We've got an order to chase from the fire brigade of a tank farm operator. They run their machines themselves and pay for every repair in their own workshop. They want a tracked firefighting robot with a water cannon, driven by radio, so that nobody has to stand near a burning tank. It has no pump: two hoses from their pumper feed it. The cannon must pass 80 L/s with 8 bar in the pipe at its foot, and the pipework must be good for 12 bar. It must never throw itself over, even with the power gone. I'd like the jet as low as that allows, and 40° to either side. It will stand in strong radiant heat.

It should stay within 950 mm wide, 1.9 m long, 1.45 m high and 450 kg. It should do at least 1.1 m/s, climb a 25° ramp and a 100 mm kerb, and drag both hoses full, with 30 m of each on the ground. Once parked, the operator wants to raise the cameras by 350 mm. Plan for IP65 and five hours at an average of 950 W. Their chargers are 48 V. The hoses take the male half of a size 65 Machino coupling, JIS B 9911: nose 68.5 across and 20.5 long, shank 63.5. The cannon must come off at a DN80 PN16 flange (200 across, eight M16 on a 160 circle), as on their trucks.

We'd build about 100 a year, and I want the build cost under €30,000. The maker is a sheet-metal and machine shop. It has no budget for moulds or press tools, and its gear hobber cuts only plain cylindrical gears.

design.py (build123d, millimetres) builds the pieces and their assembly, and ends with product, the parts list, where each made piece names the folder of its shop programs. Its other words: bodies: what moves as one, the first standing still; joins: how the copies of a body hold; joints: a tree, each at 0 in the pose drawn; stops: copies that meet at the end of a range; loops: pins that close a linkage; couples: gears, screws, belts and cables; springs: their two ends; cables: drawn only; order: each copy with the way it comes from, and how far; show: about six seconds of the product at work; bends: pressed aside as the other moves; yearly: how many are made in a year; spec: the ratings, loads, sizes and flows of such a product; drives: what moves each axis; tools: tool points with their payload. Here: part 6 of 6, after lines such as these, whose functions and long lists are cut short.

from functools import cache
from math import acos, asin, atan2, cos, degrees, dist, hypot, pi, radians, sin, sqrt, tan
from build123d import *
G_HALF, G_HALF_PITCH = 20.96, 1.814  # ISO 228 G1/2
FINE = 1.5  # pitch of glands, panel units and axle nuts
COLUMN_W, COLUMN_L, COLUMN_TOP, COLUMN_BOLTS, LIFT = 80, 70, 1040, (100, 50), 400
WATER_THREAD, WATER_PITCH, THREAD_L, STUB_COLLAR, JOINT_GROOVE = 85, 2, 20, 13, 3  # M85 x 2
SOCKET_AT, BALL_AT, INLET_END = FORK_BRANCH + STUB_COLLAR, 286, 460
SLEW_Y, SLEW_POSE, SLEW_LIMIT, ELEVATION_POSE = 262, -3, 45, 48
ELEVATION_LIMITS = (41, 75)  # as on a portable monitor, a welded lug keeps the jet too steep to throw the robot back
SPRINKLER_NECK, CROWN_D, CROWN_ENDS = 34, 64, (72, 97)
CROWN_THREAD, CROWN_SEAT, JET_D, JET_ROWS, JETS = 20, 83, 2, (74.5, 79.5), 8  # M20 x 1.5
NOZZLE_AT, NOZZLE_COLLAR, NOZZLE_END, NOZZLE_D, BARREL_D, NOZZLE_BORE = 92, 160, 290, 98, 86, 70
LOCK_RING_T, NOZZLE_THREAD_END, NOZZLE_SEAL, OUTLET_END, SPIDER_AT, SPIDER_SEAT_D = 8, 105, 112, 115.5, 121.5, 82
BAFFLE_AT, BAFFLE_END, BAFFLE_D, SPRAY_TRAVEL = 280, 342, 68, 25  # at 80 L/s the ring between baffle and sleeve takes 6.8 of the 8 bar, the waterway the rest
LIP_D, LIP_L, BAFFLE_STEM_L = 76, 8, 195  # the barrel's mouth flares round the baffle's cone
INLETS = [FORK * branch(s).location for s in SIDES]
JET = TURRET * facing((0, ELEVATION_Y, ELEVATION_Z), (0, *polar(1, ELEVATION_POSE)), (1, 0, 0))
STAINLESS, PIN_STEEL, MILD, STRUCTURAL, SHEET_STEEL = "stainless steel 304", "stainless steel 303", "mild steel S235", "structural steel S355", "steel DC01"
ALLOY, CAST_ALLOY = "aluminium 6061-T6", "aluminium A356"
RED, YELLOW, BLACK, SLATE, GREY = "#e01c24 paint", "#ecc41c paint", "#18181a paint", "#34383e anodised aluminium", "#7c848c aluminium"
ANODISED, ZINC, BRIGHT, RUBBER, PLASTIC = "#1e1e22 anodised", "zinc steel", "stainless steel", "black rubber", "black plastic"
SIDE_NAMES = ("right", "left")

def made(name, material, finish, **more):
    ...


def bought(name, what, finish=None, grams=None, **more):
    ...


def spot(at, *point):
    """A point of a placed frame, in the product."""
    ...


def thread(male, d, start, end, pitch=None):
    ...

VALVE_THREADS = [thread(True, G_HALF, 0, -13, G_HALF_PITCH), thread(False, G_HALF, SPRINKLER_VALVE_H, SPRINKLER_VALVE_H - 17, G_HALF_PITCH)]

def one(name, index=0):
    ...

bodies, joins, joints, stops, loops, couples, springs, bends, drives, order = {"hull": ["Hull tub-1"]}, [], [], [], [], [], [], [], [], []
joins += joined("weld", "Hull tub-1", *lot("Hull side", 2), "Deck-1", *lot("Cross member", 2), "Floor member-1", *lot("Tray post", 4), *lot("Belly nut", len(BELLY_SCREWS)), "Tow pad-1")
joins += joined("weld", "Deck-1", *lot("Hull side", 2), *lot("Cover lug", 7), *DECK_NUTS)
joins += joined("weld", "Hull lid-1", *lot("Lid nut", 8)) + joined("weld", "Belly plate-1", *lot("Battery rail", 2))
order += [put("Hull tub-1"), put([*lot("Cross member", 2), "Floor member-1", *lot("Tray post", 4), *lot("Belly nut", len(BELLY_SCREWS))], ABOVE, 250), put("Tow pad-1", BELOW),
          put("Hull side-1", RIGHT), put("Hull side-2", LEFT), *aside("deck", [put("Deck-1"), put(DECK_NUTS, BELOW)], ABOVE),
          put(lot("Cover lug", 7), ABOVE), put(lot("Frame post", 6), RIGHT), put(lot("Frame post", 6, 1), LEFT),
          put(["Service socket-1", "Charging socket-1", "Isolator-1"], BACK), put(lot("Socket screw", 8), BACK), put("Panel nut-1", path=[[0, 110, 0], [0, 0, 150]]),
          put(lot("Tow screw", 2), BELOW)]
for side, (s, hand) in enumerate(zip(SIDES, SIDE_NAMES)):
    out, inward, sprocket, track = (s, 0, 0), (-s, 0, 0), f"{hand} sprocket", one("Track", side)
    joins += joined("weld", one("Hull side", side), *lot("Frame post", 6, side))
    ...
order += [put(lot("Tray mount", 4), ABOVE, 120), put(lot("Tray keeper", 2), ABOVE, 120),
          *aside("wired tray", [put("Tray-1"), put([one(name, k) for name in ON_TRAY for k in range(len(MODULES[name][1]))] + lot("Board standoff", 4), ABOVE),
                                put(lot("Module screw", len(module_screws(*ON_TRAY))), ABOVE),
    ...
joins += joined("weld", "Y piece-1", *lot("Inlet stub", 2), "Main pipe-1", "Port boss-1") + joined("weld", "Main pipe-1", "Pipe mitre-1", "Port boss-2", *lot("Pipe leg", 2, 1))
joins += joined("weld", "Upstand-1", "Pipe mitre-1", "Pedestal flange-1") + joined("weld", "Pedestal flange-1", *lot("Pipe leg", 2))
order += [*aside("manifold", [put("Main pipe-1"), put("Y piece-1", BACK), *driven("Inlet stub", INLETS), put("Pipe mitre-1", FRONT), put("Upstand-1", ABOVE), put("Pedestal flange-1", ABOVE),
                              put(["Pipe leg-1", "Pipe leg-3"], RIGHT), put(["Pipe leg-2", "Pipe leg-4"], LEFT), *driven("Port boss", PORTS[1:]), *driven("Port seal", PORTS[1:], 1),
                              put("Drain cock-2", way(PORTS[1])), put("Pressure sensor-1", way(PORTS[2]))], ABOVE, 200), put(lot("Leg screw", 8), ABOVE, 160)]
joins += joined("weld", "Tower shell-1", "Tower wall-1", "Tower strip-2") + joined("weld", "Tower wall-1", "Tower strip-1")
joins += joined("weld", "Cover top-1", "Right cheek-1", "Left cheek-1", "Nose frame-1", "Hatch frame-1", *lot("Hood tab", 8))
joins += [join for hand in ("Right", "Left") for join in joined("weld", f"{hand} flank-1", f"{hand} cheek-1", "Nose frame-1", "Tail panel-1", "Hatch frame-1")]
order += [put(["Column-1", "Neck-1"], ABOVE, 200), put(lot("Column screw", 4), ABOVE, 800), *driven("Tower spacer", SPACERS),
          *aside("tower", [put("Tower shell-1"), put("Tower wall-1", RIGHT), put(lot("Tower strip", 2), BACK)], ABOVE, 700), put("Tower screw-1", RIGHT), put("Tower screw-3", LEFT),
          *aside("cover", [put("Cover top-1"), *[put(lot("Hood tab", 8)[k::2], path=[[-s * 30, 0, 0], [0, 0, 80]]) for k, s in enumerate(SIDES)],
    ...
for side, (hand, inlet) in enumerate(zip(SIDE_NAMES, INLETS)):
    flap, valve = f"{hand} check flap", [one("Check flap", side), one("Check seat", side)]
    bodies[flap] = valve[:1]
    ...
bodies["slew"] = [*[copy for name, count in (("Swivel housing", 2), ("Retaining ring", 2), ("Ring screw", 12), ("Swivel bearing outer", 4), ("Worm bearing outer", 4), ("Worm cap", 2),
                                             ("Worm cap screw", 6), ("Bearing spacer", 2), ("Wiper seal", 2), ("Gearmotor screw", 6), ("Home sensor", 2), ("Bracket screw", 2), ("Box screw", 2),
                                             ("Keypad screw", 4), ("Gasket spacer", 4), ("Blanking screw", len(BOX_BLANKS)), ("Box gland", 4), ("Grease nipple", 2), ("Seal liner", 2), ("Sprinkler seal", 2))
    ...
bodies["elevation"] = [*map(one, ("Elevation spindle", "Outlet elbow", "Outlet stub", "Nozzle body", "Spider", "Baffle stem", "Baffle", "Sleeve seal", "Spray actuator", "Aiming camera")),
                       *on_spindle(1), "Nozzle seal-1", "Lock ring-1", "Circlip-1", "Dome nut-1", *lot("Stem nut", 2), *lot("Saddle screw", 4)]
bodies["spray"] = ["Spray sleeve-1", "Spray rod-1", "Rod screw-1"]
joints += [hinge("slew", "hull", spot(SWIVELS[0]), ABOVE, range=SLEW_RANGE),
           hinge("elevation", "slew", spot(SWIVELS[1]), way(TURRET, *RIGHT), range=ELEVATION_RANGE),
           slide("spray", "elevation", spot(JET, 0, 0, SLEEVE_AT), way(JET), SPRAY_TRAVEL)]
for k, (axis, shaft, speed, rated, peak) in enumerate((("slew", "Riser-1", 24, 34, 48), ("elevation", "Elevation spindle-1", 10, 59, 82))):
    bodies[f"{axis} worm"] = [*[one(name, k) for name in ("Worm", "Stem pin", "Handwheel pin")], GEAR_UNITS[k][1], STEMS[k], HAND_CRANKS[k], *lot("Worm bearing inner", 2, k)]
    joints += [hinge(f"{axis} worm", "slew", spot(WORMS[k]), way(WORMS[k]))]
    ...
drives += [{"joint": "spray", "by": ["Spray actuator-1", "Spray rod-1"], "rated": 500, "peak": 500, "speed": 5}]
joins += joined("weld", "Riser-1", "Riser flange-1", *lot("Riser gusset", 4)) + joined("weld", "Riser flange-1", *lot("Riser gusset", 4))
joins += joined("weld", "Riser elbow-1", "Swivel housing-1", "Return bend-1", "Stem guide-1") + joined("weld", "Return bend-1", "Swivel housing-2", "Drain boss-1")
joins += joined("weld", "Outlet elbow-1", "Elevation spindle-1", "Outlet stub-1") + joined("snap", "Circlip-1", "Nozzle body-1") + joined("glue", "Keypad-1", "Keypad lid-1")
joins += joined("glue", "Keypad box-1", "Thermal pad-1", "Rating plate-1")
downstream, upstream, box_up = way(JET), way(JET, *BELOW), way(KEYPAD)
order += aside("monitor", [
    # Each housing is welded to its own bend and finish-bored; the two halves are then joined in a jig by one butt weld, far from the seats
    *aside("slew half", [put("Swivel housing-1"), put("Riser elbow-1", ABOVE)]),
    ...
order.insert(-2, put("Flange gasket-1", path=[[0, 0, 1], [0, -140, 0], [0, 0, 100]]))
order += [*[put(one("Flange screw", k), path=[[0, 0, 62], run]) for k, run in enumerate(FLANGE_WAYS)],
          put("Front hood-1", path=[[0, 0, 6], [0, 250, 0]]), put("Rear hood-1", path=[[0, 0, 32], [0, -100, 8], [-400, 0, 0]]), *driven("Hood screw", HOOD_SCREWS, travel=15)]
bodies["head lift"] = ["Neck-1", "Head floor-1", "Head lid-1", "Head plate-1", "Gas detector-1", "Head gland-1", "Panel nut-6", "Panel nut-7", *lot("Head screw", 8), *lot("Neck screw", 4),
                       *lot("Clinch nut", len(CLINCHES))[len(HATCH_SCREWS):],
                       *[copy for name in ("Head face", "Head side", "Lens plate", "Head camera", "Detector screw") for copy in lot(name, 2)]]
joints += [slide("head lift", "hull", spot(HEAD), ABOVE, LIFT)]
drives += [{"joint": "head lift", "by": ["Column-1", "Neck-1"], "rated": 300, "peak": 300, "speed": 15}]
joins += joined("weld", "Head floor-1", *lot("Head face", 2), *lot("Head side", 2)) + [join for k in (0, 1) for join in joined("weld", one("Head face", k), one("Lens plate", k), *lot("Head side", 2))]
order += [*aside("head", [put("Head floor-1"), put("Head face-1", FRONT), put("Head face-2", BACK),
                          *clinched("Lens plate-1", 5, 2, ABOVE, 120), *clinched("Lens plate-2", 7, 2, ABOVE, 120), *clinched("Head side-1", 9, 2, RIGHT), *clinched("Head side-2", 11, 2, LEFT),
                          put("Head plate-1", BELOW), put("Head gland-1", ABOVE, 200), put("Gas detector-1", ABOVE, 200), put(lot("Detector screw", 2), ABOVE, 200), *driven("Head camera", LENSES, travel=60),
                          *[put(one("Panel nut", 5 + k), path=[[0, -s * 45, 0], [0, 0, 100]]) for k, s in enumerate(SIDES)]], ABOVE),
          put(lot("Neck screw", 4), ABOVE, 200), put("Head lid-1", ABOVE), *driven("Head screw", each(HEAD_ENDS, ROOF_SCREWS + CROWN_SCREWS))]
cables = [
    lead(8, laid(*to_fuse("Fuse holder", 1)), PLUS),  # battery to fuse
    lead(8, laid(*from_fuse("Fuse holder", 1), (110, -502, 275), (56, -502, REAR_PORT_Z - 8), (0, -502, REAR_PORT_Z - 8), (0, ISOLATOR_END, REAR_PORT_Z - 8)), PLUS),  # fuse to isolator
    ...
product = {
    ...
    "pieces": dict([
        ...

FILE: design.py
        bought("Sprinkler valve", "solenoid valve G1/2 PN16, 24 V 8 W, normally open", BRIGHT, 520, threads=VALVE_THREADS),
        bought("Valve coil", "solenoid valve G1/2 PN16, 24 V 8 W, normally open", PLASTIC, 130),
        made("Sprinkler", ALLOY, ANODISED, threads=[thread(True, G_HALF, -3, -14, G_HALF_PITCH), thread(True, CROWN_THREAD, CROWN_SEAT + JOINT_GROOVE, CROWN_ENDS[1], FINE)]),
        made("Sprinkler crown", ALLOY, ANODISED, threads=[thread(False, CROWN_THREAD, CROWN_SEAT, CROWN_ENDS[1], FINE)]),
        made("Lock ring", ALLOY, ANODISED, threads=[thread(False, WATER_THREAD, 0, LOCK_RING_T, WATER_PITCH)]),
        bought("Nozzle seal", "ORING 78.4x2"),
        made("Nozzle body", ALLOY, ANODISED, threads=[thread(False, WATER_THREAD, NOZZLE_AT, NOZZLE_THREAD_END, WATER_PITCH)]),
        bought("Circlip", "stainless circlip DIN 472 82 x 2.5", BRIGHT, 25, material="stainless steel 420"),
        made("Spider", ALLOY, ANODISED),
        bought("Baffle stem", f"ROD M12x{BAFFLE_STEM_L}", BRIGHT),
        bought("Dome nut", "DIN1587 M12", BRIGHT),
        bought("Stem nut", "ISO4032 M12", BRIGHT),
        made("Baffle", ALLOY, ANODISED, threads=[thread(False, 12, BAFFLE_AT, BAFFLE_AT + 27)]),
        made("Spray sleeve", ALLOY, ANODISED),
        bought("Sleeve seal", "ORING 82.4x2"),
        bought("Spray actuator", "self-locking linear actuator 24 V 15 W, 500 N, stroke 25, with end switches", BLACK, 480),
        bought("Spray rod", "self-locking linear actuator 24 V 15 W, 500 N, stroke 25, with end switches", BLACK, 70),
        bought("Saddle screw", "ISO4762 M5x16", BRIGHT),
        bought("Rod screw", "ISO4762 M5x30", BRIGHT),
        bought("Aiming camera", "aiming camera 12 V 2 W with saddle, IP68", BLACK, 200),
        made("Keypad bracket", MILD, BLACK),
        bought("Bracket screw", "ISO7380 M5x12"),
        bought("Earth screw", "ISO7380 M8x12", BRIGHT),
        bought("Earth nut", "ISO4032 M8", BRIGHT),
        made("Keypad box", ALLOY, ANODISED),
        bought("Thermal pad", "self-adhesive thermal gap pad 54 x 14 x 8, 5 W/mK", "grey rubber", 15, material="silicone"),
        bought("Rating plate", "self-adhesive aluminium rating plate 90 x 32", "aluminium", 4),
        made("Keypad gasket", "foam", RUBBER),
        bought("Gasket spacer", "spacer sleeve 3.2 x 5 x 2", BRIGHT, 0.2),
        bought("Blanking screw", "self-sealing button head screw M3 x 5", BRIGHT, 0.5, threads=[thread(True, 3, 0, -5)]),
        made("Keypad lid", ALLOY, ANODISED),
        bought("Box screw", "ISO7380 M5x10"),
        bought("Keypad screw", "ISO7380 M3x12", BRIGHT),
        bought("Keypad", "self-adhesive membrane keypad, eight keys", "grey plastic", 20),
        bought("Box gland", "GLAND M12", "chrome"),
        bought("Stub aerial", "handset receiver 24 V with stub aerial, M10", PLASTIC, 30, threads=[thread(True, 10, 0, -8)]),
        bought("Box switch", "sealed toggle switch 24 V 5 A, M10", "chrome", 15, threads=[thread(True, 10, 0, -12)]),
    ]),
    "bodies": bodies, "joins": joins, "joints": joints, "stops": stops, "loops": loops, "couples": couples, "springs": springs, "bends": bends, "drives": drives, "cables": cables, "order": order,

    "tools": [{"on": "Baffle-1", "at": spot(JET, 0, 0, BAFFLE_END), "payload_kg": 0}],
    "show": [{"move": {"left sprocket": 360, "right sprocket": 360}, "seconds": 1.5},
             {"move": {"head lift": LIFT, "elevation": ELEVATION_LIMITS[0] - ELEVATION_POSE}, "seconds": 1.5},
             {"move": {"slew": 40, "spray": SPRAY_TRAVEL, "left check flap": 90, "right check flap": 90}, "seconds": 1},
             {"move": {"slew": -35, "elevation": 25}, "seconds": 1.5},
             {"move": {"slew": 0, "elevation": 0, "spray": 0, "head lift": 0}, "seconds": 1.5}],
    "spec": {"size": [845, 1540, 1270], "grams": 380000, "volts": 48, "watts": 950, "ip": 65, "run_hours": 5,
             "loads": [{"on": "Nozzle body-1", "newtons": 3200, "way": upstream}, *[{"in": one(name), "bar": 12} for name in ("Main pipe", "Y piece", "Return bend")]],
             "flows": [{"of": "water", "bar": 12, "in": spot(inlet, 0, 0, INLET_END - 10), "out": spot(JET, 40, 0, NOZZLE_END + 8), "open": {f"{hand} check flap": 90}, "shut": {f"{hand} check flap": 0}}
                       for hand, inlet in zip(SIDE_NAMES, INLETS)]},
}
